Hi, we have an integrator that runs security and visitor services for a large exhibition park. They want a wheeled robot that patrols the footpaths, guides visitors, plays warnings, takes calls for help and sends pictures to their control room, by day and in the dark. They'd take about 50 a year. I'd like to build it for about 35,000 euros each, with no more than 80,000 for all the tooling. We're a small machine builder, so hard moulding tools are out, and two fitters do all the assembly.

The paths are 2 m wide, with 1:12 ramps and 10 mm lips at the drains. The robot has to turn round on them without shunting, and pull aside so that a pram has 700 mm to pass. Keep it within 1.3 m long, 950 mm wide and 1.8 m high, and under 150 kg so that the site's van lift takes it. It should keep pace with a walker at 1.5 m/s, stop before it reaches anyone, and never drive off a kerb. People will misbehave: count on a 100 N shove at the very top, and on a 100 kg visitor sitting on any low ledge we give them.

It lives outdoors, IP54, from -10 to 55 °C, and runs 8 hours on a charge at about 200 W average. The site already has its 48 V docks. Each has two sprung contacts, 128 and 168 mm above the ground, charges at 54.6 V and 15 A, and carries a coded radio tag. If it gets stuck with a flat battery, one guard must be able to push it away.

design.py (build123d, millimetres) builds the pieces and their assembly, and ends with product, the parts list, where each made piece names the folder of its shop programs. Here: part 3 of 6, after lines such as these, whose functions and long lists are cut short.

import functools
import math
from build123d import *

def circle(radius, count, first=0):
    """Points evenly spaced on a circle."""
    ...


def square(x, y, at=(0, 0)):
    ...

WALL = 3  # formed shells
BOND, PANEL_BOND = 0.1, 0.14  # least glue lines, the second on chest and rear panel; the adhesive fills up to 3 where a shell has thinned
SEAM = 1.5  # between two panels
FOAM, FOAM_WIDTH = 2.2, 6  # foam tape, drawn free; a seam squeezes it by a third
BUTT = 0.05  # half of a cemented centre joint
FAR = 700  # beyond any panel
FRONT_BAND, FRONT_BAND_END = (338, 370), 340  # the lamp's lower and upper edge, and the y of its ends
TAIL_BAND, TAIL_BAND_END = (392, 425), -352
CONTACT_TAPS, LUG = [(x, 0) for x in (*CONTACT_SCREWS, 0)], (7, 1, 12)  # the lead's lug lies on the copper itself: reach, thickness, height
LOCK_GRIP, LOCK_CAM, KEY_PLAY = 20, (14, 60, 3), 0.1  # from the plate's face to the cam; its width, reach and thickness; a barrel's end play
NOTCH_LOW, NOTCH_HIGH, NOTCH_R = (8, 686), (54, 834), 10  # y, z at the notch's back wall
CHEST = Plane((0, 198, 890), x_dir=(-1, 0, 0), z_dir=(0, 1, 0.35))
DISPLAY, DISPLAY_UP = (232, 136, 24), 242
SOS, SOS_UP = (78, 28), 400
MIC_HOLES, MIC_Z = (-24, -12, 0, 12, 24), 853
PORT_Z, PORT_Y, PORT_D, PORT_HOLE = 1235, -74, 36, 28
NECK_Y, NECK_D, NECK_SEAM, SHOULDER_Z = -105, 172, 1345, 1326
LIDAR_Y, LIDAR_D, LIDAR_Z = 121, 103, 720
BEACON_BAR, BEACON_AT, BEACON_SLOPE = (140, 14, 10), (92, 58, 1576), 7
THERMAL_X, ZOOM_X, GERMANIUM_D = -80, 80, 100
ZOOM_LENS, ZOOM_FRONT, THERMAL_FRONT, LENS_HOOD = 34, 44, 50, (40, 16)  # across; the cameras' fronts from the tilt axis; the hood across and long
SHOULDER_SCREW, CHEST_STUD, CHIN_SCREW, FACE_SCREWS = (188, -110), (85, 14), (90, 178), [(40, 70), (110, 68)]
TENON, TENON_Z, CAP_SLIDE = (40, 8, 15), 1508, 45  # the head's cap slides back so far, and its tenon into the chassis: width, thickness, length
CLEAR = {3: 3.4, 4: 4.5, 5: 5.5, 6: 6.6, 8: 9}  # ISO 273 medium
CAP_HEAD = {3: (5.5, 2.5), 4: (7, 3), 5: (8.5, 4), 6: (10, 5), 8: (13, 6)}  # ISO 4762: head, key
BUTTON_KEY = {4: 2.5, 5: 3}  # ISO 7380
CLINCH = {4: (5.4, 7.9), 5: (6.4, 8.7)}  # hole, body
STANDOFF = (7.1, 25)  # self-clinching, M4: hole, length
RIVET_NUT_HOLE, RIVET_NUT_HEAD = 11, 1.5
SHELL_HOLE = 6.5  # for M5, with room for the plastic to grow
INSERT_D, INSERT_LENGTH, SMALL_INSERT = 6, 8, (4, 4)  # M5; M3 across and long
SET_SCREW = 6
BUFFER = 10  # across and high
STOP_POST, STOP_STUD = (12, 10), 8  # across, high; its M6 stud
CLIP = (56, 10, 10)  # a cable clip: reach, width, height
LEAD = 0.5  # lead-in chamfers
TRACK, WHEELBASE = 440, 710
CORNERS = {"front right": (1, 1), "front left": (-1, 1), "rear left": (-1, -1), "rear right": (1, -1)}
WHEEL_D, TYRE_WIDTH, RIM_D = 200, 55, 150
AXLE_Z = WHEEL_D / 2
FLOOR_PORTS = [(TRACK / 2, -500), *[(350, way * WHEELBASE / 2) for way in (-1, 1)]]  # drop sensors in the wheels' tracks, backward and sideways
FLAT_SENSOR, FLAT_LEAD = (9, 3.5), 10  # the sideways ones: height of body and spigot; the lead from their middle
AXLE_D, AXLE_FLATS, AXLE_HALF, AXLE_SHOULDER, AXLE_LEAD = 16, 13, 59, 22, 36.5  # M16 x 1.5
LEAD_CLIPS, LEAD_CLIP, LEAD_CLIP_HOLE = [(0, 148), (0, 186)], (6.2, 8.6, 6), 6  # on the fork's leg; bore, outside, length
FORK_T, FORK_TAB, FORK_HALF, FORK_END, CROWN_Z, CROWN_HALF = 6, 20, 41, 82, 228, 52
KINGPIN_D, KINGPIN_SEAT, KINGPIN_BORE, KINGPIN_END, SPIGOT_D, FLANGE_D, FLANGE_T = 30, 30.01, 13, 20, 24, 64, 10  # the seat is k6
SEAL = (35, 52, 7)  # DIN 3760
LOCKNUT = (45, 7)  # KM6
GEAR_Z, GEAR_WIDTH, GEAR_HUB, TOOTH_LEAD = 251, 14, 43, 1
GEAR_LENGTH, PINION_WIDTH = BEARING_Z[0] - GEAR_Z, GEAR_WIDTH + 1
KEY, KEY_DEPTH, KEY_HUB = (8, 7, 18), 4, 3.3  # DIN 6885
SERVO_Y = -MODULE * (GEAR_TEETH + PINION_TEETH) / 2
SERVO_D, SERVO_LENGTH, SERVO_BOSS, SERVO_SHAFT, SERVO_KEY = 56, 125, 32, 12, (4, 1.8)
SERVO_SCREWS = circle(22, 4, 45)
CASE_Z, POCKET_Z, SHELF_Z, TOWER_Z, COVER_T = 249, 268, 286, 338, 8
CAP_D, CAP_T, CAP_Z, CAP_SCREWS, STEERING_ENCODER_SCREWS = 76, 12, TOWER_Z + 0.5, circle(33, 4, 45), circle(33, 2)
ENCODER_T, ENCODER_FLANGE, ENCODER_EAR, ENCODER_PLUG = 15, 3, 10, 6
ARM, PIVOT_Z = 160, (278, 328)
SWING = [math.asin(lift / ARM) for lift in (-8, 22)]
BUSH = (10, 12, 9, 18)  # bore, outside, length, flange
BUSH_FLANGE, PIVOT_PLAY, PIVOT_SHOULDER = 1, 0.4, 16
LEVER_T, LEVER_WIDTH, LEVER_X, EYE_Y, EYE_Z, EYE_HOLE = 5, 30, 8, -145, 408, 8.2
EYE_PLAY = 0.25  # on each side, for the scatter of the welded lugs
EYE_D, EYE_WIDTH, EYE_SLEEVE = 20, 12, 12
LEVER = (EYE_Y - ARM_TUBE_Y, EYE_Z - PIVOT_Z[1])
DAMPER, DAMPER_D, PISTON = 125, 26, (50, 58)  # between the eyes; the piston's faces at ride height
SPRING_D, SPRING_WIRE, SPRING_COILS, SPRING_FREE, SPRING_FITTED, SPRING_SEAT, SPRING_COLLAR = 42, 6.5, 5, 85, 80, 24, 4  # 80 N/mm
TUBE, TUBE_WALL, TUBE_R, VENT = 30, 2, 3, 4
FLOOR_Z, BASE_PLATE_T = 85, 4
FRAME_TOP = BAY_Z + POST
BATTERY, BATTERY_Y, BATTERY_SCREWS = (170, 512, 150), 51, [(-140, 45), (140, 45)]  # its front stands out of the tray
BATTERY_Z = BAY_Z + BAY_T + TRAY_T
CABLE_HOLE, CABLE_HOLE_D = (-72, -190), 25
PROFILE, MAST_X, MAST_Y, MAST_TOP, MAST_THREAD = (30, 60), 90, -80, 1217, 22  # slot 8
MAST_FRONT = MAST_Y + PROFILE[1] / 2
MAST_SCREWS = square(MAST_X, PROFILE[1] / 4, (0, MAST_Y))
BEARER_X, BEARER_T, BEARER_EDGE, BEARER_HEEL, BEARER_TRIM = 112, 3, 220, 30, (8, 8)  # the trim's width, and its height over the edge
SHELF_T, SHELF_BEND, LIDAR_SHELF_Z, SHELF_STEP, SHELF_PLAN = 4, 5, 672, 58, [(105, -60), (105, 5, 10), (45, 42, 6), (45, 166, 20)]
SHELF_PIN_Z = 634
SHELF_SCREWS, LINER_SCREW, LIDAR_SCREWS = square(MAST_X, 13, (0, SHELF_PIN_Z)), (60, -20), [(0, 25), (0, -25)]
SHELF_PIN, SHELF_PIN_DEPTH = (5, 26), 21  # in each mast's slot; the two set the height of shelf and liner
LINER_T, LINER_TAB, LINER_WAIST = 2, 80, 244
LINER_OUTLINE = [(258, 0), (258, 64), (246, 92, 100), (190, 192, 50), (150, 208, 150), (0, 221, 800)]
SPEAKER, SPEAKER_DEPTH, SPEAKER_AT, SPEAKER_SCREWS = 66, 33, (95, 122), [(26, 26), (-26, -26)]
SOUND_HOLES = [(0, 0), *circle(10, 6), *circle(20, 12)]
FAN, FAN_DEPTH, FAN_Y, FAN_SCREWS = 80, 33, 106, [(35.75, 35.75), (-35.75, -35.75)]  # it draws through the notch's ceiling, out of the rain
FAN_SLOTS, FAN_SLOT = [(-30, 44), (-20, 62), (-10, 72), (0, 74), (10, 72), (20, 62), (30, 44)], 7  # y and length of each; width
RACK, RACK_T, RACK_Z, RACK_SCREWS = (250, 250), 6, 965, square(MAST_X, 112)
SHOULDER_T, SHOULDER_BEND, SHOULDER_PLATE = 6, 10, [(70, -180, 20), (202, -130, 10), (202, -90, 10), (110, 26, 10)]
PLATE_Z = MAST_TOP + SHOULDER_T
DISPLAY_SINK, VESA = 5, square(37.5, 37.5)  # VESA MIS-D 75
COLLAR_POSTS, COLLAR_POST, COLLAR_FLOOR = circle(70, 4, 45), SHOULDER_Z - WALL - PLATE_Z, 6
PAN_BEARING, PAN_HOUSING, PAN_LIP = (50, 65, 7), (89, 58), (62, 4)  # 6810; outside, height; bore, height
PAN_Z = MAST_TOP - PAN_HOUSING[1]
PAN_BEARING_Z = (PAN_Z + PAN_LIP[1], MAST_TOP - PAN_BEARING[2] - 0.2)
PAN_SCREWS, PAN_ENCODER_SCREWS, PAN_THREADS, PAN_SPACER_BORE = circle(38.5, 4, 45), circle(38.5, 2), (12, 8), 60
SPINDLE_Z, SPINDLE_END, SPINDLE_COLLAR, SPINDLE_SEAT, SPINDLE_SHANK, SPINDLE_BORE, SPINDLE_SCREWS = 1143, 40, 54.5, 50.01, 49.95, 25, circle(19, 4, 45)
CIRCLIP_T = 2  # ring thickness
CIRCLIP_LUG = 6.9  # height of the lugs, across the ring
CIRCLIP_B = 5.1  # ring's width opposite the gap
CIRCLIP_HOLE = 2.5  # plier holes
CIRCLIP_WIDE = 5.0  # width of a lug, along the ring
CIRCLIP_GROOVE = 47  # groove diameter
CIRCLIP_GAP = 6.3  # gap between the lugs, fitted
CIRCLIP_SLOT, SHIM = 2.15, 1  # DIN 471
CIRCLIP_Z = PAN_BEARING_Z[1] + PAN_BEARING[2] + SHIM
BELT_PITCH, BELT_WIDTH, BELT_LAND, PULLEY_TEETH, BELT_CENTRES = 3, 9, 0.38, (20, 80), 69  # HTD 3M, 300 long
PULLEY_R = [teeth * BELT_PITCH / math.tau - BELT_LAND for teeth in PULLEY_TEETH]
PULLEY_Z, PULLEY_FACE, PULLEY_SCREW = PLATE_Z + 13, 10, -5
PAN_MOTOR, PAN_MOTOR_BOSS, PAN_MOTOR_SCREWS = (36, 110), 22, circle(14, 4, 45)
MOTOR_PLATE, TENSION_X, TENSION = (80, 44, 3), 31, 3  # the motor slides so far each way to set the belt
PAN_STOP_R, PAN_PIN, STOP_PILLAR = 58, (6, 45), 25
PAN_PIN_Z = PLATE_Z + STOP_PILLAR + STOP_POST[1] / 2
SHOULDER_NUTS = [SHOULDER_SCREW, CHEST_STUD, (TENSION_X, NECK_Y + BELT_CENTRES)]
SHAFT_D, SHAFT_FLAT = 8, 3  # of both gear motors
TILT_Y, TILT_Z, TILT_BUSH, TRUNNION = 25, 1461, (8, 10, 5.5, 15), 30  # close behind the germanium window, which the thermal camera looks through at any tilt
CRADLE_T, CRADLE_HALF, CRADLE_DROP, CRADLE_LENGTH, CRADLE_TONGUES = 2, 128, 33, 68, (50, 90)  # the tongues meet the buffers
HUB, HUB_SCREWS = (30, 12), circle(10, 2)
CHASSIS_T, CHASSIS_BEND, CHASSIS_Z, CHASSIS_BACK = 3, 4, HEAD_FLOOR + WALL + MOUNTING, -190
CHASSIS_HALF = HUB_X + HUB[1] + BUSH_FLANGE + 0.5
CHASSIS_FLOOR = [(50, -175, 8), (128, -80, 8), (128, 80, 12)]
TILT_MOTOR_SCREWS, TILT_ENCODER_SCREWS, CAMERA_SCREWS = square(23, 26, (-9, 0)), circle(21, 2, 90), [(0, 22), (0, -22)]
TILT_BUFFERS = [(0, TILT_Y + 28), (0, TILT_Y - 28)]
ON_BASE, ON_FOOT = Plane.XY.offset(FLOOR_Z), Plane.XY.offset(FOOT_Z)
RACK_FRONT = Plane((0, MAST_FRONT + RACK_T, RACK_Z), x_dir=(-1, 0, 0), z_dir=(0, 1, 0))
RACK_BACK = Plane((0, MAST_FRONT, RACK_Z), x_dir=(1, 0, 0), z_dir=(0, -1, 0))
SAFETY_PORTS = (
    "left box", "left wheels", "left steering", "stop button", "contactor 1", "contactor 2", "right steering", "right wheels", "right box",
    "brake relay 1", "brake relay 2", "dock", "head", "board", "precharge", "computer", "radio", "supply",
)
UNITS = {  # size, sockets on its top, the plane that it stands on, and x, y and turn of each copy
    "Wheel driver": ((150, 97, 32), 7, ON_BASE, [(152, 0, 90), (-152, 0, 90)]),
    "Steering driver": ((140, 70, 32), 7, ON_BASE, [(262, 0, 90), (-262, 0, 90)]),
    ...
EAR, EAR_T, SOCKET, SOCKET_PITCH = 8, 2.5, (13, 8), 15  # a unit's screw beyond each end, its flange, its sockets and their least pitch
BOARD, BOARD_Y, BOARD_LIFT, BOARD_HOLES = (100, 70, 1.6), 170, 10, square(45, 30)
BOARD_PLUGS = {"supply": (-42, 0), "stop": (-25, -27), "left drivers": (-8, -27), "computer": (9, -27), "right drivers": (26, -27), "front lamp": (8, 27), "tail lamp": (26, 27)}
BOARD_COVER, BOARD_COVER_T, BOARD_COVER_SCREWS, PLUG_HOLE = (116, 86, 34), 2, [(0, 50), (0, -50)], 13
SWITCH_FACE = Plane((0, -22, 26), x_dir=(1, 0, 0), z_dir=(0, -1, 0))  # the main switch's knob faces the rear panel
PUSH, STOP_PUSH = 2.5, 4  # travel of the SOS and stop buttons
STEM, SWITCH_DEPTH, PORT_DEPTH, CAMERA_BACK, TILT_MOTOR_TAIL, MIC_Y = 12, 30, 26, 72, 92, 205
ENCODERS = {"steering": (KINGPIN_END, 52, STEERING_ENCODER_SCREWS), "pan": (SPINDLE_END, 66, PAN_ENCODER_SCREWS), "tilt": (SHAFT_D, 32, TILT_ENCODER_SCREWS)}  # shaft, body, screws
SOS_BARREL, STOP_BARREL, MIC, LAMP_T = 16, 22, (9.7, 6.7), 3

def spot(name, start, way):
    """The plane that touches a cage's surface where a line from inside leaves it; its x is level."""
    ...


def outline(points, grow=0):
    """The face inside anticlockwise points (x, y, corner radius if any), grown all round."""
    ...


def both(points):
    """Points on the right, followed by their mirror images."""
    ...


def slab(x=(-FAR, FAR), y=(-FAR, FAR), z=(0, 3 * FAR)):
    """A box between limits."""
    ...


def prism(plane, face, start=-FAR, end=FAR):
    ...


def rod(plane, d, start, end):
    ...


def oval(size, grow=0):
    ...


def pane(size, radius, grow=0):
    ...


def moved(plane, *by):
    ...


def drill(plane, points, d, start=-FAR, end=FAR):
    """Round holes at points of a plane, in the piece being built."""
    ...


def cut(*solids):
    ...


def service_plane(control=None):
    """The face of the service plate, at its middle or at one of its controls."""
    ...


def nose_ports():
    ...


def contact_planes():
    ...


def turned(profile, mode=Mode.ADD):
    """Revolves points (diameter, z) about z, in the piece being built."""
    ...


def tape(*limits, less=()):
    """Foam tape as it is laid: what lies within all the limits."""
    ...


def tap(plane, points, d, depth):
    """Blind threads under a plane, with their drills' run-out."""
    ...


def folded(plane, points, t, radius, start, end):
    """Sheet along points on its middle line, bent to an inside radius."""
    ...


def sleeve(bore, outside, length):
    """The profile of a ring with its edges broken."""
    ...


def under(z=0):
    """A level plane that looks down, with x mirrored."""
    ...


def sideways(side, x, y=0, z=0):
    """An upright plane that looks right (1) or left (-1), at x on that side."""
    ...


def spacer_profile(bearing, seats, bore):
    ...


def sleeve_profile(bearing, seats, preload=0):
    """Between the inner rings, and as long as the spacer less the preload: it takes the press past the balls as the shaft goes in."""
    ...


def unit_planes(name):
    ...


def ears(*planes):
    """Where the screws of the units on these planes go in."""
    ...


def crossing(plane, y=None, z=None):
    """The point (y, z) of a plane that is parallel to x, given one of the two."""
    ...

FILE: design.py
def make_bearer_trim():
    width, height = BEARER_TRIM
    with BuildPart() as trim:
        Box(width, BEARER_EDGE - 20, 2 * height)
        Box(BEARER_T, BEARER_EDGE, height, align=(Align.CENTER, Align.CENTER, Align.MAX), mode=Mode.SUBTRACT)
    return trim.part


def make_lidar_shelf():
    back, low, high = MAST_FRONT + SHELF_T / 2, LIDAR_SHELF_Z - SHELF_T / 2, LIDAR_Z - SHELF_T / 2
    with BuildPart() as shelf:
        add(folded(Plane.YZ, [(back, low - 60), (back, low), (SHELF_STEP, low), (SHELF_STEP, high), (FAR, high)], SHELF_T, SHELF_BEND, -FAR, FAR))
        add(prism(Plane.XY.offset(low), outline(both(SHELF_PLAN))), mode=Mode.INTERSECT)
        drill(Plane.XZ, SHELF_SCREWS, CLEAR[5])
        cut(*[prism(moved(Plane.XZ, *p), oval((SHELF_PIN[0] + 3, SHELF_PIN[0] + 0.3))) for p in both([(MAST_X, SHELF_PIN_Z)])])
        drill(Plane.XY.offset(low), both([LINER_SCREW]), CLINCH[5][0])
        drill(Plane((0, LIDAR_Y, high)), LIDAR_SCREWS, CLEAR[5])
        drill(Plane((0, LIDAR_Y, high)), [(0, 0)], CABLE_HOLE_D)
    return shelf.part


def speaker_planes():
    return [Plane((*at, NOTCH_HIGH[1])) for at in both([SPEAKER_AT])]


def make_notch_liner():
    """Back wall and ceiling of the lidar's notch; the loudspeakers sound down through it, and the fan draws through it.
    Its rim and the fan's slots are broken on both sides after bending, and drawn square."""
    rise = Vector(0, *NOTCH_HIGH) - Vector(0, *NOTCH_LOW)
    wall = Plane((0, *NOTCH_LOW), x_dir=(-1, 0, 0), z_dir=(0, rise.Z, -rise.Y)).offset(LINER_T / 2)
    low, high, wide = LIDAR_SHELF_Z + LINER_T / 2, NOTCH_HIGH[1] - LINER_T / 2, LINER_OUTLINE[0][0]
    with BuildPart() as liner:
        add(folded(Plane.YZ, [(LINER_SCREW[1] - 12, low), crossing(wall, z=low), (*crossing(wall, z=high), NOTCH_R - LINER_T), (FAR, high)], LINER_T, LINER_T, -wide, wide))
        add(prism(Plane.XY.offset(low), outline([(wide, -FAR), *both(LINER_OUTLINE[1:]), (-wide, -FAR)])), mode=Mode.INTERSECT)
        edge = prism(wall, outline([(LINER_TAB, -60), (FAR, -60), (FAR, 135), (wide, 135), (LINER_WAIST, 1), (LINER_TAB, 1)]), -60, 10)
        cut(edge, edge.mirror(Plane.YZ))
        drill(Plane.XY.offset(low), both([LINER_SCREW, CHIN_SCREW]), SHELL_HOLE)
        for plane in speaker_planes():
            drill(plane, SOUND_HOLES, 6)
            drill(plane, SPEAKER_SCREWS, CLEAR[4])
        cut(*[prism(moved(FAN_SEAT, 0, y), oval((length, FAN_SLOT))) for y, length in FAN_SLOTS])
        drill(FAN_SEAT, FAN_SCREWS, CLEAR[4])
    return liner.part


def make_computer_rack():
    with BuildPart() as rack:
        add(prism(RACK_FRONT, pane(RACK, 10), -RACK_T, 0))
        drill(RACK_FRONT, RACK_SCREWS, CLEAR[5])
        cut(*[rod(ear, 4, -RACK_T, 0) for ear in ears(RACK_FRONT, RACK_BACK)])
    return rack.part


def display_back():
    return moved(CHEST, 0, DISPLAY_UP, -DISPLAY_SINK - DISPLAY[2])


def make_shoulder_plate():
    """Tops the masts, and carries the pan drive, the torso and, on its tongue, the display."""
    neck, tongue, half = Plane((0, NECK_Y, PLATE_Z)), display_back().offset(-SHOULDER_T / 2), VESA[0][0] + 12.5
    z, tip = PLATE_Z - SHOULDER_T / 2, tongue.from_local_coords((0, -half))
    with BuildPart() as plate:
        add(prism(Plane.XY, outline(both(SHOULDER_PLATE)), MAST_TOP, PLATE_Z))
        add(folded(Plane.YZ, [(0, z), crossing(tongue, z=z), (tip.Y, tip.Z)], SHOULDER_T, SHOULDER_BEND, -half, half))
        drill(tongue, VESA, CLEAR[4], -10, 10)
        drill(Plane.XY.offset(z), MAST_SCREWS, CLEAR[8])
        drill(Plane.XY.offset(z), both(SHOULDER_NUTS), CLINCH[5][0])
        drill(neck, [(0, 0)], PAN_LIP[0])
        drill(neck, PAN_SCREWS + COLLAR_POSTS, CLEAR[5])
        drill(neck, [(0, -PAN_STOP_R)], CLEAR[6])
        with BuildSketch(moved(neck, 0, BELT_CENTRES)):
            SlotCenterToCenter(2 * TENSION, PAN_MOTOR[0] + 1, rotation=90)
        extrude(amount=-SHOULDER_T, mode=Mode.SUBTRACT)
    return plate.part


def make_pan_motor_plate():
    with BuildPart() as plate:
        with BuildSketch():
            RectangleRounded(*MOTOR_PLATE[:2], 8)
            Circle(PAN_MOTOR_BOSS / 2 + 0.15, mode=Mode.SUBTRACT)
            with Locations(*both([(TENSION_X, 0)])):
                SlotCenterToCenter(2 * TENSION, CLEAR[5], rotation=90, mode=Mode.SUBTRACT)
        extrude(amount=MOTOR_PLATE[2])
        drill(Plane.XY, PAN_MOTOR_SCREWS, CLEAR[3])
    return plate.part


def make_controller_board():
    with BuildPart() as board:
        extrude(pane(BOARD, 3), BOARD[2])
        drill(Plane.XY, BOARD_HOLES, 3.2)
    return board.part


def make_board_cover():
    """Stands on its seal; the plugs pass its holes, which split grommets close."""
    height = BOARD_COVER[2]
    with BuildPart() as cover:
        add(prism(Plane.XY, pane(BOARD_COVER, 6), SEAM, height))
        add([prism(moved(Plane.XY, *p), pane((14, 14), 3), 0, WALL + 1) for p in BOARD_COVER_SCREWS])
        add(prism(Plane.XY, pane((14, BOARD_COVER[1] + 14), 1), SEAM, WALL + 1))
        cut(prism(Plane.XY, pane(BOARD_COVER, 6, -BOARD_COVER_T), end=height - BOARD_COVER_T))
        drill(Plane.XY, BOARD_PLUGS.values(), PLUG_HOLE)
        drill(Plane.XY, BOARD_COVER_SCREWS, CLEAR[4])
    return cover.part


def make_board_seal():
    return tape(prism(Plane.XY, pane(BOARD_COVER, 6), 0, FOAM), less=[prism(Plane.XY, pane(BOARD_COVER, 6, -4))])


# ---------------------------------------------------------------- head drives
def pan_housing_profile():
    (outside, height), (lip, seat), bore = PAN_HOUSING, PAN_LIP, PAN_BEARING[1]
    return [(lip, 0), *sleeve(bore, outside, height)[1:-1], (bore, seat), (lip, seat)]


def make_pan_housing():
    with BuildPart() as housing:
        turned(pan_housing_profile())
        tap(Plane.XY.offset(PAN_HOUSING[1]), PAN_SCREWS, 5, PAN_THREADS[0])
        tap(under(), PAN_ENCODER_SCREWS, 4, PAN_THREADS[1])
    return housing.part


def make_pan_spacer():
    with BuildPart() as spacer:
        turned(spacer_profile(PAN_BEARING, PAN_BEARING_Z, PAN_SPACER_BORE))
    return spacer.part


def make_pan_sleeve():
    with BuildPart() as spacer:
        turned(sleeve_profile(PAN_BEARING, PAN_BEARING_Z))
    return spacer.part


def spindle_profile():
    end, seat, groove, top = SPINDLE_END - 0.04, PAN_BEARING_Z[0] - SPINDLE_Z, CIRCLIP_Z - SPINDLE_Z, CHASSIS_Z - SPINDLE_Z
    return [
        (SPINDLE_BORE + 2, 0), (end - 1, 0), (end, LEAD), (end, seat - 3.5), (SPINDLE_COLLAR, seat - 3.5), (SPINDLE_COLLAR, seat - 0.1), (SPINDLE_SEAT, seat - 0.1), (SPINDLE_SEAT, groove),
        (CIRCLIP_GROOVE, groove), (CIRCLIP_GROOVE, groove + CIRCLIP_SLOT), (SPINDLE_SHANK, groove + CIRCLIP_SLOT), (SPINDLE_SHANK, top - 1), (SPINDLE_SHANK - 2, top),
        (SPINDLE_BORE + 2, top), (SPINDLE_BORE, top - 1), (SPINDLE_BORE, 1),
    ]


def make_pan_spindle():
    with BuildPart() as spindle:
        turned(spindle_profile())
        tap(Plane.XY.offset(CHASSIS_Z - SPINDLE_Z), SPINDLE_SCREWS, 5, PAN_THREADS[0])
        drill(Plane.XZ, [(0, PAN_PIN_Z - SPINDLE_Z)], PAN_PIN[0], end=0)
    return spindle.part


def make_head_chassis():
    x, y, z = CHASSIS_HALF + CHASSIS_T / 2, CHASSIS_BACK + CHASSIS_T / 2, CHASSIS_Z + CHASSIS_T / 2
    floor, axis, post = Plane.XY.offset(CHASSIS_Z), moved(Plane.YZ, TILT_Y, TILT_Z), TENON[0] / 2 + 12
    with BuildPart() as chassis:
        add(folded(Plane.XZ, [(-x, TILT_Z + 36), (-x, z), (x, z), (x, TILT_Z + 36)], CHASSIS_T, CHASSIS_BEND, -TILT_Y - 32, -TILT_Y + 44))
        fillet(chassis.edges().filter_by(Axis.X).group_by(Axis.Z)[-1], 8)
        add(folded(Plane.YZ, [(y, TENON_Z + 14), (y, z), (NECK_Y, z)], CHASSIS_T, CHASSIS_BEND, -post, post))
        add(prism(floor, outline(both(CHASSIS_FLOOR)), 0, CHASSIS_T))
        drill(floor, [(0, NECK_Y)], SPINDLE_BORE)
        drill(moved(floor, 0, NECK_Y), SPINDLE_SCREWS, CLEAR[5])
        drill(floor, both(FACE_SCREWS), CLINCH[4][0])
        drill(floor, TILT_BUFFERS, STANDOFF[0])
        cut(prism(moved(Plane.XZ, 0, TENON_Z - 0.5), pane((TENON[0] + 2, TENON[1] + 1), 0.8)))
        drill(axis, [(0, 0)], TILT_BUSH[1])
        drill(axis, TILT_MOTOR_SCREWS, CLINCH[4][0], end=0)
        drill(axis, TILT_ENCODER_SCREWS, CLINCH[4][0], 0)
    return chassis.part


def camera_planes():
    return [Plane((x, TILT_Y, TILT_Z - CRADLE_DROP)) for x in (ZOOM_X, THERMAL_X)]


def make_camera_cradle():
    x, z, half, axis = CRADLE_HALF + CRADLE_T / 2, TILT_Z - CRADLE_DROP - CRADLE_T / 2, CRADLE_LENGTH / 2, moved(Plane.YZ, TILT_Y, TILT_Z)
    with BuildPart() as cradle:
        add(folded(Plane.XZ, [(-x, TILT_Z + 30), (-x, z), (x, z), (x, TILT_Z + 30)], CRADLE_T, CRADLE_T, -FAR, FAR))
        add(prism(axis, outline(both([(half, -50), (half, -20), (18, 18, 10)]))), mode=Mode.INTERSECT)
        add(prism(Plane((0, TILT_Y, z)), pane(CRADLE_TONGUES, 5), -CRADLE_T / 2, CRADLE_T / 2))
        drill(axis, HUB_SCREWS, CLEAR[4])
        for plane in camera_planes():
            drill(plane, CAMERA_SCREWS, CLEAR[4])
    return cradle.part


def make_lens_hood():
    """Keeps the illuminators' glare from the lens, and stays 2 clear of the window at any tilt."""
    with BuildPart() as hood:
        turned(sleeve(ZOOM_LENS + 0.3, *LENS_HOOD))
    return hood.part


def hub_profile():
    return sleeve(SHAFT_D, *HUB)


def make_cradle_hub():
    with BuildPart() as hub:
        turned(hub_profile())
        drill(Plane.XY, HUB_SCREWS, 4)
        drill(Plane.XZ, [(0, HUB[1] / 2)], 4, end=0)
    return hub.part


# ---------------------------------------------------------------- standard parts
def hexagon(flats, start, end):
    return prism(Plane.XY, Face(Wire.make_polygon(circle(flats / math.sqrt(3), 6))), start, end)


def round_part(profile, key=0, depth=0):
    """A turned standard part, with a hexagon socket in its top if it takes a key."""
    top = max(z for d, z in profile)
    with BuildPart() as part:
        turned(profile)
        if key:
            cut(hexagon(key, top - depth, top))
    return part.part


def ring(bore, outside, start, end):
    return [(bore, start), (outside, start), (outside, end), (bore, end)]


def shank(d, length):
    return [(0, -length), (d - 1, -length), (d, LEAD - length), (d, 0)]


@functools.cache
def make_cap_screw(d, length):
    head, key = CAP_HEAD[d]
    return round_part([*shank(d, length), (head, 0), (head, 0.9 * d), (head - 0.2 * d, d), (0, d)], key, 0.55 * d)


@functools.cache
def make_button_screw(d, length):
    return round_part([*shank(d, length), (1.9 * d, 0), (1.9 * d, 0.08 * d), (1.5 * d, 0.35 * d), (0.8 * d, 0.55 * d), (0, 0.55 * d)], BUTTON_KEY[d], 0.33 * d)


def make_set_screw():
    return round_part([*shank(4, SET_SCREW), (0, 0)], 2, 2.5)


def make_shoulder_screw():
    d, length = BUSH[0] - 0.04, PIVOT_SHOULDER  # ISO 7379
    return round_part([*shank(8, 13)[:3], (8, -2.8), (6.2, -2.8), (6.2, 0), (d, 0), (d, length), (16, length), (16, length + 7), (0, length + 7)], 5, 4.2)


def make_dowel(d, length):
    return round_part([(0, 0), (0.8 * d, 0), (d, 0.1 * d), (d, length - 0.1 * d), (0.8 * d, length), (0, length)])


def make_spring_pin(d, length):
    with BuildPart() as pin:
        turned([(0.6 * d, 0), (0.8 * d, 0), (d, 1), (d, length - 1), (0.8 * d, length), (0.6 * d, length)])
        cut(slab((0, d), (-0.06 * d, 0.06 * d)))  # the slot lies in the line of the load
    return pin.part


def make_washer(bore, outside, t):
    return round_part(ring(bore, outside, 0, t))


def make_nut(d, flats, height, collar=0):
    with BuildPart() as nut:
        add(hexagon(flats, 0, height))
        add(rod(Plane.XY, 0.93 * flats, 0, height + collar))
        drill(Plane.XY, [(0, 0)], d)
    return nut.part


def make_locknut():
    with BuildPart() as nut:
        turned([(KINGPIN_D, 0), (38, 0), (LOCKNUT[0], 2), LOCKNUT, (KINGPIN_D, LOCKNUT[1])])
        with PolarLocations(LOCKNUT[0] / 2, 4):
            Box(4, 5, 20, mode=Mode.SUBTRACT)
    return nut.part


@functools.cache
def make_clinch_nut(d):
    hole, body = CLINCH[d]
    return round_part([(d, -0.9), (hole, -0.9), (hole, 0), (body, 0), (body, 2), (d, 2)])


def make_rivet_nut():
    body = RIVET_NUT_HOLE
    return round_part([(8, -16.5), (body, -16.5), (body, 0), (16, 0), (16, RIVET_NUT_HEAD), (9, RIVET_NUT_HEAD), (9, -8.5), (8, -8.5)])


def make_insert(d=5, outside=INSERT_D, length=INSERT_LENGTH):
    return round_part(ring(d, outside, -length, 0))


def make_standoff():
    return round_part(ring(4, STANDOFF[0], 0, STANDOFF[1]))


def make_board_post():
    with BuildPart() as post:
        add(hexagon(5.5, 0, BOARD_LIFT))
        add(rod(Plane.XY, 3, -6, 0))
        drill(Plane.XY, [(0, 0)], 3, BOARD_LIFT - 7)
    return post.part


def make_slot_nut():
    with BuildPart() as nut:
        add(prism(Plane.XZ, outline(both([(6.2, -4.2), (8, -2.4), (8, 0), (3.9, 0), (3.9, 1.6)])), -3.9, 3.9))
        drill(Plane.XY, [(0, 0)], 5)
    return nut.part


def make_key():
    with BuildPart() as key:
        with BuildSketch():
            SlotOverall(KEY[2], KEY[0], rotation=90)
        extrude(amount=KEY[1])
    return key.part


def make_bush(bore, outside, length, flange):
    return round_part([(bore, 0), (flange, 0), (flange, BUSH_FLANGE), (outside, BUSH_FLANGE), (outside, length - 0.8), (outside - 0.9, length), (bore, length)])


def make_buffer():
    return round_part([*shank(4, 6), (BUFFER, 0), (BUFFER, BUFFER), (0, BUFFER)])


def make_stop_post():
    return round_part([*shank(6, STOP_STUD), (STOP_POST[0], 0), STOP_POST, (0, STOP_POST[1])])


def make_grommet(hole, bore, flange, panel):
    return round_part([(bore, -panel - 2), (hole - 1, -panel - 2), (hole + 1.6, -panel), (hole, -panel), (hole, 0), (flange, 0), (flange, 2), (bore, 2)])


def make_lead_clip():
    (bore, outside, length), axis, stem, tip = LEAD_CLIP, moved(Plane.XZ, 0, FORK_HALF - AXLE_LEAD), LEAD_CLIP_HOLE, -FORK_T - 3
    with BuildPart() as clip:
        turned([(stem - 2, tip), (stem - 1, tip), (stem + 1, -FORK_T), (stem, -FORK_T), (stem, 0), (stem + 4, 0), (stem + 4, 0.8), (stem - 2, 0.8)])
        cut(slab((-0.75, 0.75), z=(tip, 0)))
        add(rod(axis, outside, -length / 2, length / 2))
        drill(axis, [(0, 0)], bore)
    return clip.part


def make_cable_clip():
    reach, width, height = CLIP
    with BuildPart() as clip:
        extrude(pane((24, 20), 2), 2)
        add(slab((-width / 2, width / 2), (-height / 2, height / 2), (0, reach)))
        cut(slab((1.8 - width / 2, width / 2 - 1.8), z=(2, reach - 2)))
    return clip.part


def make_seal():
    lip, outside, width = SEAL
    return round_part([(lip + 3, 0), (outside - 1, 0), (outside, 0.7), (outside, width), (outside - 4, width), (outside - 4, 2), (lip + 4.5, 2), (lip + 5, 6.5), (lip + 3, 6.5), (lip, 5), (lip + 3, 2)])

def make_circlip_ring():
    inner = CIRCLIP_GROOVE / 2  # it sits on the groove's floor
    across = CIRCLIP_GAP / 2 + CIRCLIP_WIDE / 2  # from the middle to a plier hole
    with BuildPart() as ring:
        with BuildSketch() as flat:
            with Locations((0, 0.2 * CIRCLIP_B)):
                Circle(inner + 0.8 * CIRCLIP_B)  # off centre: the ring thins towards its lugs
            with Locations((-across, -0.6 * inner), (across, -0.6 * inner)):
                Rectangle(CIRCLIP_WIDE, inner + CIRCLIP_LUG, align=(Align.CENTER, Align.MAX))
            Circle(inner + CIRCLIP_LUG, mode=Mode.INTERSECT)
            Circle(inner, mode=Mode.SUBTRACT)
            Rectangle(CIRCLIP_GAP, inner + 2 * CIRCLIP_LUG, align=(Align.CENTER, Align.MAX), mode=Mode.SUBTRACT)
            fillet(flat.vertices(), 0.15 * CIRCLIP_B)
            down = math.sqrt((inner + CIRCLIP_LUG - CIRCLIP_HOLE) ** 2 - across**2)
            with Locations((-across, -down), (across, -down)):
                Circle(CIRCLIP_HOLE / 2, mode=Mode.SUBTRACT)  # for the pliers
        extrude(amount=CIRCLIP_T)
    return ring.part


def make_shim():
    return round_part(ring(PAN_BEARING[0] + 0.1, SPINDLE_COLLAR, -SHIM, 0))


def race(bore, outside, width, gap):
    """The row of balls, as one ridge on the inner ring."""
    pitch, ball = (bore + outside) / 2, (outside - bore) / 4
    return [(pitch + d * ball + gap, width / 2 + z * ball) for d, z in ((0.55, -0.45), (1, -0.2), (1, 0.2), (0.55, 0.45))], pitch - 0.55 * ball


def make_inner_ring(bore, outside, width):
    balls, land = race(bore, outside, width, 0)
    return round_part([(bore, 0), (land, 0), (land, balls[0][1]), *balls, (land, balls[-1][1]), (land, width), (bore, width)])


def make_outer_ring(bore, outside, width):
    balls = race(bore, outside, width, 0.06)[0]
    return round_part([(outside, 0), (balls[0][0], 0), *balls, (balls[0][0], width), (outside, width)])


# ---------------------------------------------------------------- bought drives
def make_hub_stator():
    with BuildPart() as stator:
        half = [(0, AXLE_HALF), (AXLE_D, AXLE_HALF), (AXLE_D, FORK_HALF), (AXLE_SHOULDER, FORK_HALF), (AXLE_SHOULDER, 14), (60, 14), (60, 4), (90, 4), (90, 17), (130, 17)]
        turned(half + [(d, -z) for d, z in half[::-1]])
        for y, z in square(1, 1):
            cut(slab(y=(y * AXLE_FLATS / 2, y * FAR), z=(z * FORK_HALF, z * FAR)))
    return stator.part


def make_hub_rotor():
    bore, side = AXLE_SHOULDER + 0.1, TYRE_WIDTH / 2
    with BuildPart() as rotor:
        half = [(131, 20), (50, 20), (50, 14.1), (bore, 14.1), (bore, side), (52, side), (64, side - 4), (RIM_D - 26, side - 4), (RIM_D - 22, side), (RIM_D, side)]
        turned(half + [(d, -z) for d, z in half[::-1]])
        for face in (Plane.XY.offset(side), under(-side)):
            drill(face, circle(RIM_D / 2 - 5.5, 8), 6, -2, 0)  # the side covers' screws
    return rotor.part


def make_tyre():
    with BuildPart() as tyre:
        Cylinder(WHEEL_D / 2, TYRE_WIDTH)
        fillet(tyre.edges().filter_by(GeomType.CIRCLE), 15)
        Hole(RIM_D / 2)
        with Locations((0, 0, -7), (0, 0, 7)):
            Torus(WHEEL_D / 2, 1.5, mode=Mode.SUBTRACT)
    return tyre.part


def make_servo_case():
    """Its flange is on z = 0, and its shaft points down."""
    with BuildPart() as case:
        turned([(SERVO_SHAFT + 0.1, -3), (SERVO_BOSS - 0.03, -3), (SERVO_BOSS - 0.03, 0), (SERVO_D, 0), (SERVO_D, 55), (SERVO_D - 4, 56), (SERVO_D - 4, SERVO_LENGTH), (0, SERVO_LENGTH), (0, 20), (SERVO_SHAFT + 0.1, 20)])
        add(rod(Plane.XY, SOCKET[0], SERVO_LENGTH, SERVO_LENGTH + SOCKET[1]))
        drill(Plane.XY, SERVO_SCREWS, 5, 0, 10)
    return case.part


def make_servo_shaft():
    end = GEAR_Z - SHELF_Z
    with BuildPart() as shaft:
        add(rod(Plane.XY, SERVO_SHAFT - 0.03, end, 19.9))
        add(slab((0, SERVO_SHAFT / 2 + SERVO_KEY[1] - 0.3), (-SERVO_KEY[0] / 2, SERVO_KEY[0] / 2), (end + 1, end + PINION_WIDTH)))
    return shaft.part


def make_encoder(shaft, body, screws):
    """A ring encoder on two ears, with its socket on the rear of its top."""
    with BuildPart() as case:
        with BuildSketch():
            SlotCenterPoint((0, 0), screws[0], ENCODER_EAR)
        extrude(amount=ENCODER_FLANGE)
        add(rod(Plane.XY, body, 0, ENCODER_T))
        add(rod(encoder_socket(body), ENCODER_PLUG, -ENCODER_PLUG, 0))
        drill(Plane.XY, [(0, 0)], shaft + 8.4)
        drill(Plane.XY, screws, CLEAR[4])
    return case.part


def encoder_socket(body):
    return Plane((0, 3.5 - body / 2, ENCODER_T + ENCODER_PLUG))


def make_encoder_ring(shaft):
    return round_part(ring(shaft, shaft + 8, 3, ENCODER_T - 1))


def stroke(turn):
    """How far the damper lengthens when its arm turns by so many radians."""
    eye = Vector(EYE_Y + ARM, LEVER[1])
    return (eye.rotate(Axis.Z, math.degrees(turn)) - eye + Vector(DAMPER, 0)).length - DAMPER


def damper_eye(z):
    """Its bush turns on a steel sleeve, which stands proud and which the bolt clamps; they are drawn as one."""
    eye = moved(Plane.YZ, 0, z)
    add(rod(eye, EYE_D, -EYE_WIDTH / 2, EYE_WIDTH / 2))
    add(rod(eye, EYE_SLEEVE, EYE_PLAY - LEVER_X, LEVER_X - EYE_PLAY))
    drill(eye, [(0, 0)], 8.1)


def make_damper_body():
    low, high = PISTON[0] + stroke(SWING[1]), PISTON[1] + stroke(SWING[0])
    with BuildPart() as body:
        turned([(0, 0), (14, 0), (14, 15), (DAMPER_D, 15), (DAMPER_D, 78), (10.1, 78), (10.1, high), (20.1, high), (20.1, low), (0, low)])
        damper_eye(0)
    return body.part


def make_damper_rod():
    seat = SPRING_SEAT + SPRING_FITTED
    with BuildPart() as piston:
        turned([(0, PISTON[0]), (20, PISTON[0]), (20, PISTON[1]), (10, PISTON[1]), (10, seat), (SPRING_D, seat), (SPRING_D, seat + 3), (14, seat + 3), (14, DAMPER), (0, DAMPER)])
        damper_eye(DAMPER)
    return piston.part


def make_spring_collar():
    return round_part(ring(DAMPER_D, SPRING_D, -SPRING_COLLAR, 0))


def make_spring():
    """Its coils are drawn as a tube."""
    return round_part(ring(SPRING_D - 2 * SPRING_WIRE, SPRING_D, 0, SPRING_FITTED))


def make_pan_motor():
    (d, length), bore = PAN_MOTOR, SHAFT_D + 0.1
    with BuildPart() as motor:
        turned([(0, -length), (d - 2, -length), (d - 2, -41), (d, -40), (d, 0), (PAN_MOTOR_BOSS, 0), (PAN_MOTOR_BOSS, 2.5), (bore, 2.5), (bore, -15), (0, -15)])
        drill(Plane.XY, PAN_MOTOR_SCREWS, 3, -7, 0)
    return motor.part


def make_motor_shaft(length):
    with BuildPart() as shaft:
        add(rod(Plane.XY, SHAFT_D - 0.03, -14.9, length))
        cut(slab(y=(SHAFT_FLAT, FAR), z=(4, FAR)))
    return shaft.part


def make_tilt_motor():
    with BuildPart() as motor:
        add(prism(Plane((-11, 0, 0)), pane((58, 40), 3), -33, 0))
        add(prism(Plane((-9, 0, 0)), pane((56, 62), 4), -EAR_T, 0))
        add(rod(moved(Plane.YZ, 0, -17), 31, -TILT_MOTOR_TAIL, -30))
        drill(Plane.XY, [(0, 0)], SHAFT_D + 0.1, -15)
        drill(Plane.XY, TILT_MOTOR_SCREWS, CLEAR[4])
    return motor.part


def toothed_pulley(k, bore, hub):
    """Teeth between two flanges, and a hub (diameter, from, to), in the piece being built."""
    add(rod(Plane.XY, 2 * PULLEY_R[k], 0, PULLEY_FACE))
    drill(Plane.XY, circle(PULLEY_R[k] - 0.25, PULLEY_TEETH[k]), 1.9)
    add([rod(Plane.XY, 2 * PULLEY_R[k] + 4, z, z + 1) for z in (-1, PULLEY_FACE)] + [rod(Plane.XY, *hub)])
    drill(Plane.XY, [(0, 0)], bore)


def make_motor_pulley():
    with BuildPart() as pulley:
        toothed_pulley(0, SHAFT_D, (18, -9, 0))
        drill(Plane.XZ, [(0, PULLEY_SCREW)], 4, end=0)
    return pulley.part


def make_spindle_pulley():
    with BuildPart() as pulley:
        toothed_pulley(1, PAN_BEARING[0], (66, 0, 23))
        drill(Plane.XZ, [(0, PAN_PIN_Z - PULLEY_Z)], PAN_PIN[0], end=0)
    return pulley.part


def make_pan_belt():
    """Its teeth are left off."""
    lean = math.degrees(math.asin((PULLEY_R[1] - PULLEY_R[0]) / BELT_CENTRES))

    def loop(grow):
        small = [Vector(0, BELT_CENTRES) + Vector(circle(PULLEY_R[0] + grow, 1, a)[0]) for a in (lean, 90, 180 - lean)]
        large = [Vector(circle(PULLEY_R[1] + grow, 1, a)[0]) for a in (180 - lean, 270, lean)]
        return Face(Wire([Edge.make_three_point_arc(*small), Edge.make_line(small[2], large[0]), Edge.make_three_point_arc(*large), Edge.make_line(large[2], small[0])]))

    with BuildPart() as belt:
        extrude(loop(1.2), BELT_WIDTH)
        extrude(loop(0), BELT_WIDTH, mode=Mode.SUBTRACT)
    return belt.part


# ---------------------------------------------------------------- bought electrics and sensors
def socket_row(name):
    """One row, or two where they don't fit in one."""
    (length, width, height), count = UNITS[name][:2]
    rows = (0,) if count * SOCKET_PITCH <= length else (-width / 4, width / 4)
    count //= len(rows)
    return [((k + 0.5) * length / count - length / 2, y, height + SOCKET[1]) for y in rows for k in range(count)]


def sockets(points):
    add([prism(Plane(p), pane((SOCKET[0], SOCKET[0]), 2), -SOCKET[1], 0) for p in points])


def make_unit(name):
    length, width, height = UNITS[name][0]
    with BuildPart() as unit:
        extrude(pane((length, width), 4), height)
        chamfer(unit.edges().group_by(Axis.Z)[-1], 1)
        extrude(pane((length + 2 * EAR + 12, width - 10), 4), EAR_T)
        sockets(socket_row(name))
        drill(Plane.XY, both([(length / 2 + EAR, 0)]), CLEAR[4])
    return unit.part


def make_main_switch():
    with BuildPart() as switch:
        add(make_unit("Main switch"))
        cut(rod(SWITCH_FACE, STEM + 0.1, -15, 0))
    return switch.part


def make_switch_knob():
    with BuildPart() as knob:
        turned([(0, -14.9), (STEM, -14.9), (STEM, 0.1), (36, 0.1), (36, 5), (0, 5)])
        extrude(pane((10, 34), 3), 18)
    return knob.part


def make_cable_lug():
    reach, t, height = LUG
    with BuildPart() as lug:
        add([prism(Plane((reach / 2, 0, 0)), oval((reach + 7, 7)), 0, t), rod(Plane((reach, 0, 0)), 6, 0, height)])
        drill(Plane.XY, [(0, 0)], 3.2)
    return lug.part


def make_battery():
    with BuildPart() as battery:
        extrude(Plane.XZ * Pos(0, BATTERY[2] / 2) * pane(BATTERY[::2], 5), BATTERY[1] / 2, both=True)
        sockets([(x, y - BATTERY_Y, BATTERY[2] + SOCKET[1]) for x, y in both([CABLE_HOLE])])
        for side in (1, -1):
            drill(sideways(side, BATTERY[0] / 2), BATTERY_SCREWS, 5, -10, 0)
    return battery.part


def make_lidar():
    with BuildPart() as lidar:
        turned([(0, 0), (LIDAR_D, 0), (LIDAR_D, 22), (LIDAR_D - 2, 23), (LIDAR_D - 2, 66), (LIDAR_D, 67), (LIDAR_D, 78), (LIDAR_D - 4, 80), (0, 80)])
        drill(Plane.XY, LIDAR_SCREWS, 5, 0, 10)
    return lidar.part


def make_display():
    with BuildPart() as display:
        extrude(pane(DISPLAY, 4), DISPLAY[2])
        cut(prism(Plane.XY, pane(DISPLAY, 6, -5), DISPLAY[2] - 0.5))
        drill(Plane.XY, VESA, 4, 0, 8)
    return display.part


def make_port_camera():
    return round_part([(0, -PORT_DEPTH), (PORT_HOLE - 0.4, -PORT_DEPTH), (PORT_HOLE - 0.4, 0), (PORT_D, 0), (PORT_D, 2), (PORT_D - 3, 3.5), (22, 3.5), (19, 2), (14, 4.5), (7, 5.8), (0, 6)])


def make_side_drop_sensor():
    """Flat: its spigot ends inside the base plate, so that the skirts' ribs slide over it."""
    body, spigot = FLAT_SENSOR
    return round_part([(0, -spigot), (PORT_HOLE - 0.4, -spigot), (PORT_HOLE - 0.4, 0), (PORT_D, 0), (PORT_D, body - 2), (PORT_D - 4, body), (0, body)])


def make_zoom_camera():
    lens = Plane((0, 0, CRADLE_DROP), x_dir=(-1, 0, 0), z_dir=(0, 1, 0))
    with BuildPart() as camera:
        add(prism(lens, pane((2 * CRADLE_DROP, 2 * CRADLE_DROP), 6), -CAMERA_BACK, ZOOM_FRONT))
        add([rod(lens, ZOOM_LENS, 0, ZOOM_FRONT + 4), *[rod(moved(lens, *p), 18, 0, ZOOM_FRONT + 4) for p in square(21, 21)]])  # the lens and four illuminators
        drill(Plane.XY, CAMERA_SCREWS, 4, 0, 8)
    return camera.part


def make_thermal_camera():
    lens = Plane((0, 0, CRADLE_DROP), x_dir=(-1, 0, 0), z_dir=(0, 1, 0))
    with BuildPart() as camera:
        add(prism(moved(lens, 0, -5), pane((46, 2 * CRADLE_DROP - 10), 4), -CAMERA_BACK, 30))
        add(rod(lens, 40, 0, THERMAL_FRONT))
        drill(Plane.XY, CAMERA_SCREWS, 4, 0, 8)
    return camera.part


def make_germanium_window():
    return round_part(ring(0, GERMANIUM_D, 0, WALL))


def make_speaker():
    with BuildPart() as speaker:
        extrude(pane((SPEAKER, SPEAKER), 6), EAR_T)
        drill(Plane.XY, [(0, 0)], 56)
        turned([(56, 0), (60, 0), (60, 4), (36, 18), (45, 18), (45, SPEAKER_DEPTH), (0, SPEAKER_DEPTH), (0, 12), (18, 12)])
        drill(Plane.XY, SPEAKER_SCREWS, CLEAR[4])
    return speaker.part


def make_fan():
    """Frame, hub and struts; blades and filter mat are left off."""
    with BuildPart() as fan:
        extrude(pane((FAN, FAN), 4), EAR_T)
        add(rod(Plane.XY, FAN - 1, 0, FAN_DEPTH))
        drill(Plane.XY, [(0, 0)], FAN - 4)
        add([rod(Plane.XY, 32, 8, FAN_DEPTH), *[prism(Plane.XY, Face.make_rect(*size), FAN_DEPTH - 3, FAN_DEPTH) for size in ((FAN - 2, 5), (5, FAN - 2))]])
        drill(Plane.XY, FAN_SCREWS, CLEAR[4])
    return fan.part


def make_microphone():
    return round_part(ring(0, MIC[0], 0, MIC[1]))


def make_beacon():
    with BuildPart() as bar:
        Box(*BEACON_BAR)
    return bar.part


def make_switch(barrel, collar, travel):
    """A push button's body, with its collar on z = 0."""
    return round_part([(0, -SWITCH_DEPTH), (barrel - 2, -SWITCH_DEPTH), (barrel - 2, -15), (barrel, -15), (barrel, 0), (collar, 0), (collar, 2), (STEM + 0.1, 2), (STEM + 0.1, -8 - travel), (0, -8 - travel)])


def make_sos_plunger():
    return round_part(ring(0, STEM, -8, 8))


def make_key_barrel(length):
    with BuildPart() as barrel:
        add(rod(Plane.XY, STEM, -length, 2))
        cut(slab((-0.8, 0.8), (-3.5, 3.5), (-5, 2)))
    return barrel.part


def make_panel_lock():
    bore = STEM + 0.1
    return round_part([(bore, -LOCK_GRIP), (SOS_BARREL, -LOCK_GRIP), (SOS_BARREL, 0), (18, 0), (18, 2), (bore, 2)])


def make_lock_cam():
    width, reach, t = LOCK_CAM
    with BuildPart() as cam:
        with BuildSketch():
            SlotCenterPoint((0, (reach - width / 2) / 2), (0, 0), width)
        extrude(amount=-t)
    return cam.part


def make_stop_head():
    low = 2 + STOP_PUSH
    return round_part([(0, -8), (STEM, -8), (STEM, low), (30, low), (30, low + 3), (22, low + 6), (0, low + 7)])


# ---------------------------------------------------------------- places
def at(plane, points=((0, 0),)):
    return [moved(plane, *p).location for p in points]


def flipped(plane):
    """The same plane, looking the other way, with x mirrored."""
    return Plane(plane.origin, x_dir=-plane.x_dir, z_dir=-plane.z_dir)


def behind(plane, points, depth):
    """Places that look out of the back of a wall."""
    return [flipped(moved(plane, *p, -depth)).location for p in points]


def on_washers(places, washer):
    return [place * Pos(0, 0, washer[2]) for place in places]


def cornered(*places):
    return [kingpin * place for kingpin in KINGPINS for place in places]


def pivots(x):
    """Both ends of a corner's four pivots: the lower and the upper one at the frame, then at the housing."""
    return cornered(*[sideways(side, x, y, z).location for y in (-ARM, 0) for z in PIVOT_Z for side in (1, -1)])


def units(name):
    return [plane.location for plane in unit_planes(name)] * make_unit(name)


def drop_planes():
    """Right and left in turn. The nose's sensors see the ground from 0.6 m ahead; the others look down, 145 behind the rear wheels and 130 beside each wheel."""
    floor = [flipped(moved(ON_BASE, *p, -BASE_PLATE_T)) for port in FLOOR_PORTS for p in both([port])]
    return [plane.offset(BUTT) for plane in nose_ports() + floor]


KINGPINS = [Pos(x * TRACK / 2, y * WHEELBASE / 2) * Rot(0, 0, 90 - 90 * y) for x, y in CORNERS.values()]
AXLE, SERVO, KINGPIN_ENCODER = sideways(1, 0, 0, AXLE_Z).location * Rot(0, 0, 90), Pos(0, SERVO_Y, SHELF_Z), Pos(0, 0, CAP_Z + CAP_T)
STRUT = Pos(0, EYE_Y - DAMPER, EYE_Z) * Rot(-90, 0, 0)
NECK, PAN_SHAFT = Pos(0, NECK_Y), Pos(0, NECK_Y + BELT_CENTRES, PLATE_Z)
PAN_ENCODER = moved(under(PAN_Z), 0, NECK_Y)
TILT_ENCODER, TILT_MOTOR = sideways(1, CHASSIS_HALF + CHASSIS_T, TILT_Y, TILT_Z), sideways(1, -CHASSIS_HALF - CHASSIS_T, TILT_Y, TILT_Z)
MAST_FACE = Plane((0, MAST_FRONT, 0), x_dir=(-1, 0, 0), z_dir=(0, 1, 0))
BUFFER_POSTS, PAN_STOP = at(Plane.XY.offset(CHASSIS_Z), TILT_BUFFERS), Plane((0, NECK_Y - PAN_STOP_R, PLATE_Z))
CABLE_DROP, CABLE_RISE = 100, -66  # the y at which the wheels' leads go down to their drivers, and the torso's go up the masts
CLIP_SEATS = [*[((TRACK - TUBE) / 2, y * CABLE_DROP, FRAME_TOP - TUBE / 2) for y in (1, -1)], *[(MAST_X - PROFILE[0] / 2, CABLE_RISE, z) for z in (640, 780)]]
SOS_SEAT = moved(CHEST, 0, SOS_UP, -13)
MICROPHONE = Plane((0, MIC_Y, MIC_Z), z_dir=(0, -1, 0))
FAN_SEAT = Plane((0, FAN_Y, NOTCH_HIGH[1]))
CATCH_LEVEL = Plane.XY.offset(FRAME_TOP + 3)  # over the pins' welds
UP, DOWN, RIGHT, LEFT, AHEAD, BEHIND = (0, 0, 1), (0, 0, -1), (1, 0, 0), (-1, 0, 0), (0, 1, 0), (0, -1, 0)


# ---------------------------------------------------------------- cables
def cable(d, start, *way):
    """A lead from one socket to another, bent to 3.5 diameters. Between them stand its corners (the coordinates that change,
    or a length straight out of the socket) and the names of the bodies that carry what follows."""
    body, start = start if isinstance(start, tuple) else ("frame", start)
    *way, end = way
    corners = [(body, start.origin)]
    for step in way:
        last = corners[-1][1]
        if isinstance(step, str):
            body = step
        elif isinstance(step, dict):
            corners.append((body, Vector(*{**dict(zip("xyz", last)), **step}.values())))
        else:
            corners.append((body, last + start.z_dir * step))
    over = end.origin + end.z_dir * (corners[-1][1] - end.origin).dot(end.z_dir)
    corners = [c for c in corners if (c[1] - over).length > 3] + [(body, over), (body, end.origin)]
    legs = [b[1] - a[1] for a, b in zip(corners, corners[1:])]
    through = [[*corners[0], legs[0].normalized()]]
    for (carrier, p), come, go in zip(corners[1:], legs, legs[1:] + legs[-1:]):
        back = 3.5 * d * math.tan(math.radians(come.get_angle(go)) / 2)
        for leg, side in ((come.normalized(), -1), (go.normalized(), 1)):
            if (p + leg * side * back - through[-1][1]).dot(leg) > 2:
                through.append([carrier, p + leg * side * back, leg])
    return {"d": d, "finish": "black rubber", "through": through}


def socket(name, k, copy=0):
    return moved(unit_planes(name)[copy], *socket_row(name)[k])


def safety(name):
    return socket("Safety relay", SAFETY_PORTS.index(name))


def header(name):
    return moved(moved(ON_FOOT, 0, BOARD_Y, BOARD_LIFT + BOARD[2]), *BOARD_PLUGS[name])


def encoder_plug(place, name):
    return Plane(place * encoder_socket(ENCODERS[name][1]).location)


def lamp_end(x, edges, way):
    return flipped(spot("base", (x, 0, sum(edges) / 2), way)).offset(2 * (WALL + BOND) + LAMP_T)


def corner_cables(k, name):
    (x, y), kingpin, copy = CORNERS[name], KINGPINS[k], CORNERS[name][0] < 0
    fork, housing, drop, driver = f"{name} fork", f"{name} housing", dict(y=y * CABLE_DROP), socket("Wheel driver", 6 * (y > 0), copy)
    return [
        cable(6, (fork, Plane(kingpin * Pos(AXLE_LEAD, 0, AXLE_Z + AXLE_SHOULDER / 2))), dict(z=207), dict(x=x * TRACK / 2, z=219), dict(z=250),
              housing, dict(z=425), dict(x=x * 160, y=y * 330), "frame", dict(y=y * 210, z=470), {**drop, "z": 425}, dict(z=260), dict(x=driver.origin.X, y=driver.origin.Y, z=170), driver),
        cable(6, (housing, Plane(kingpin * SERVO).offset(SERVO_LENGTH + SOCKET[1])), dict(z=470), "frame", dict(x=x * 184, y=y * 190, z=485), {**drop, "z": 445}, dict(z=205), socket("Steering driver", 6 * (y > 0), copy)),
        cable(4, (housing, encoder_plug(kingpin * KINGPIN_ENCODER, "steering")), dict(z=400), dict(x=x * 172, y=y * 320), "frame", dict(y=y * 210, z=450), {**drop, "z": 405}, dict(z=185), socket("Steering driver", 1 + 4 * (y > 0), copy)),
    ]


def base_cables():
    power, enable = [Plane((*p, BATTERY_Z + BATTERY[2] + SOCKET[1])) for p in both([CABLE_HOLE])]
    contacts = [moved(flipped(plane), LUG[0], 0, LUG[2]) for plane in contact_planes()]
    return [
        cable(7, power, dict(z=305), dict(y=-450), socket("Main switch", 1)),
        cable(3, *from_control("power key"), dict(z=292), dict(x=enable.origin.X, y=-400), enable),
        cable(7, socket("Main switch", 0), dict(z=308), dict(x=-88, y=-420), dict(y=-260), dict(x=CABLE_HOLE[0], y=CABLE_HOLE[1], z=322), dict(z=440), socket("Fuse holder", 0)),
        cable(7, socket("Fuse holder", 3), dict(z=450), socket("Contactor", 0)),
        cable(7, socket("Contactor", 3), dict(z=450), socket("Contactor", 0, 1)),
        cable(7, socket("Contactor", 3, 1), dict(z=455), socket("Terminal block", 3)),
        cable(4, socket("Contactor", 2, 1), dict(z=438), socket("Precharge relay", 0)),
        *[cable(6, socket("Terminal block", 5 - 5 * side), dict(z=425), socket("Wheel driver", 2, side)) for side in (0, 1)],
        *[cable(6, socket("Terminal block", 4 - 3 * side), dict(z=448), socket("Steering driver", 3, side)) for side in (0, 1)],
        cable(5, socket("Terminal block", 2), dict(z=466), dict(x=-141, y=34), dict(y=136), dict(z=190), socket("Brake chopper", 0)),
        *[cable(5, contacts[k], 60 - 20 * k, dict(z=200 + 15 * k), socket("Charging diode", k)) for k in (0, 1)],
        cable(6, socket("Charging diode", 2), dict(z=290), socket("Main switch", 2)),
        cable(5, socket("Fuse holder", 1), dict(z=482), dict(x=-48, y=-140), dict(y=20), socket("Converter 12 V", 0)),
        cable(5, socket("Converter 12 V", 1), dict(z=418), socket("Fuse box 12 V", 2)),
        cable(4, socket("Fuse box 12 V", 1), dict(z=410), dict(x=-84, y=40), dict(y=100), header("supply")),
        cable(5, socket("Fuse holder", 2), dict(z=482), dict(x=48, y=-140), dict(y=20), socket("Converter 24 V", 0)),
        cable(5, socket("Converter 24 V", 1), dict(z=418), socket("Buffer battery", 0)),
        cable(5, socket("Buffer battery", 2), dict(z=176), socket("Fuse box 24 V", 2)),
        cable(4, socket("Fuse box 24 V", 0), dict(z=200), dict(x=143, y=112), dict(z=420), safety("supply")),
        *[cable(4, header(f"{name} drivers"), dict(z=440), dict(x=sign * 100, y=96), socket("Wheel driver", 3, side)) for side, (name, sign) in enumerate(SIDES)],
        *[cable(4, socket("Wheel driver", 5, side), dict(z=160), socket("Steering driver", 2, side)) for side in (0, 1)],
        cable(4, header("front lamp"), dict(z=410), dict(x=62, y=245), dict(y=460), lamp_end(62, FRONT_BAND, AHEAD)),
        cable(4, header("tail lamp"), dict(z=498), dict(x=135, y=100), dict(y=-420), lamp_end(140, TAIL_BAND, BEHIND)),
    ]


def from_control(name, aside=0):
    """A lead's start behind the rear panel, and the loop that lets the panel be set aside."""
    return moved(flipped(service_plane(name)), aside, 0, SWITCH_DEPTH), 30, dict(z=105), dict(y=-478)
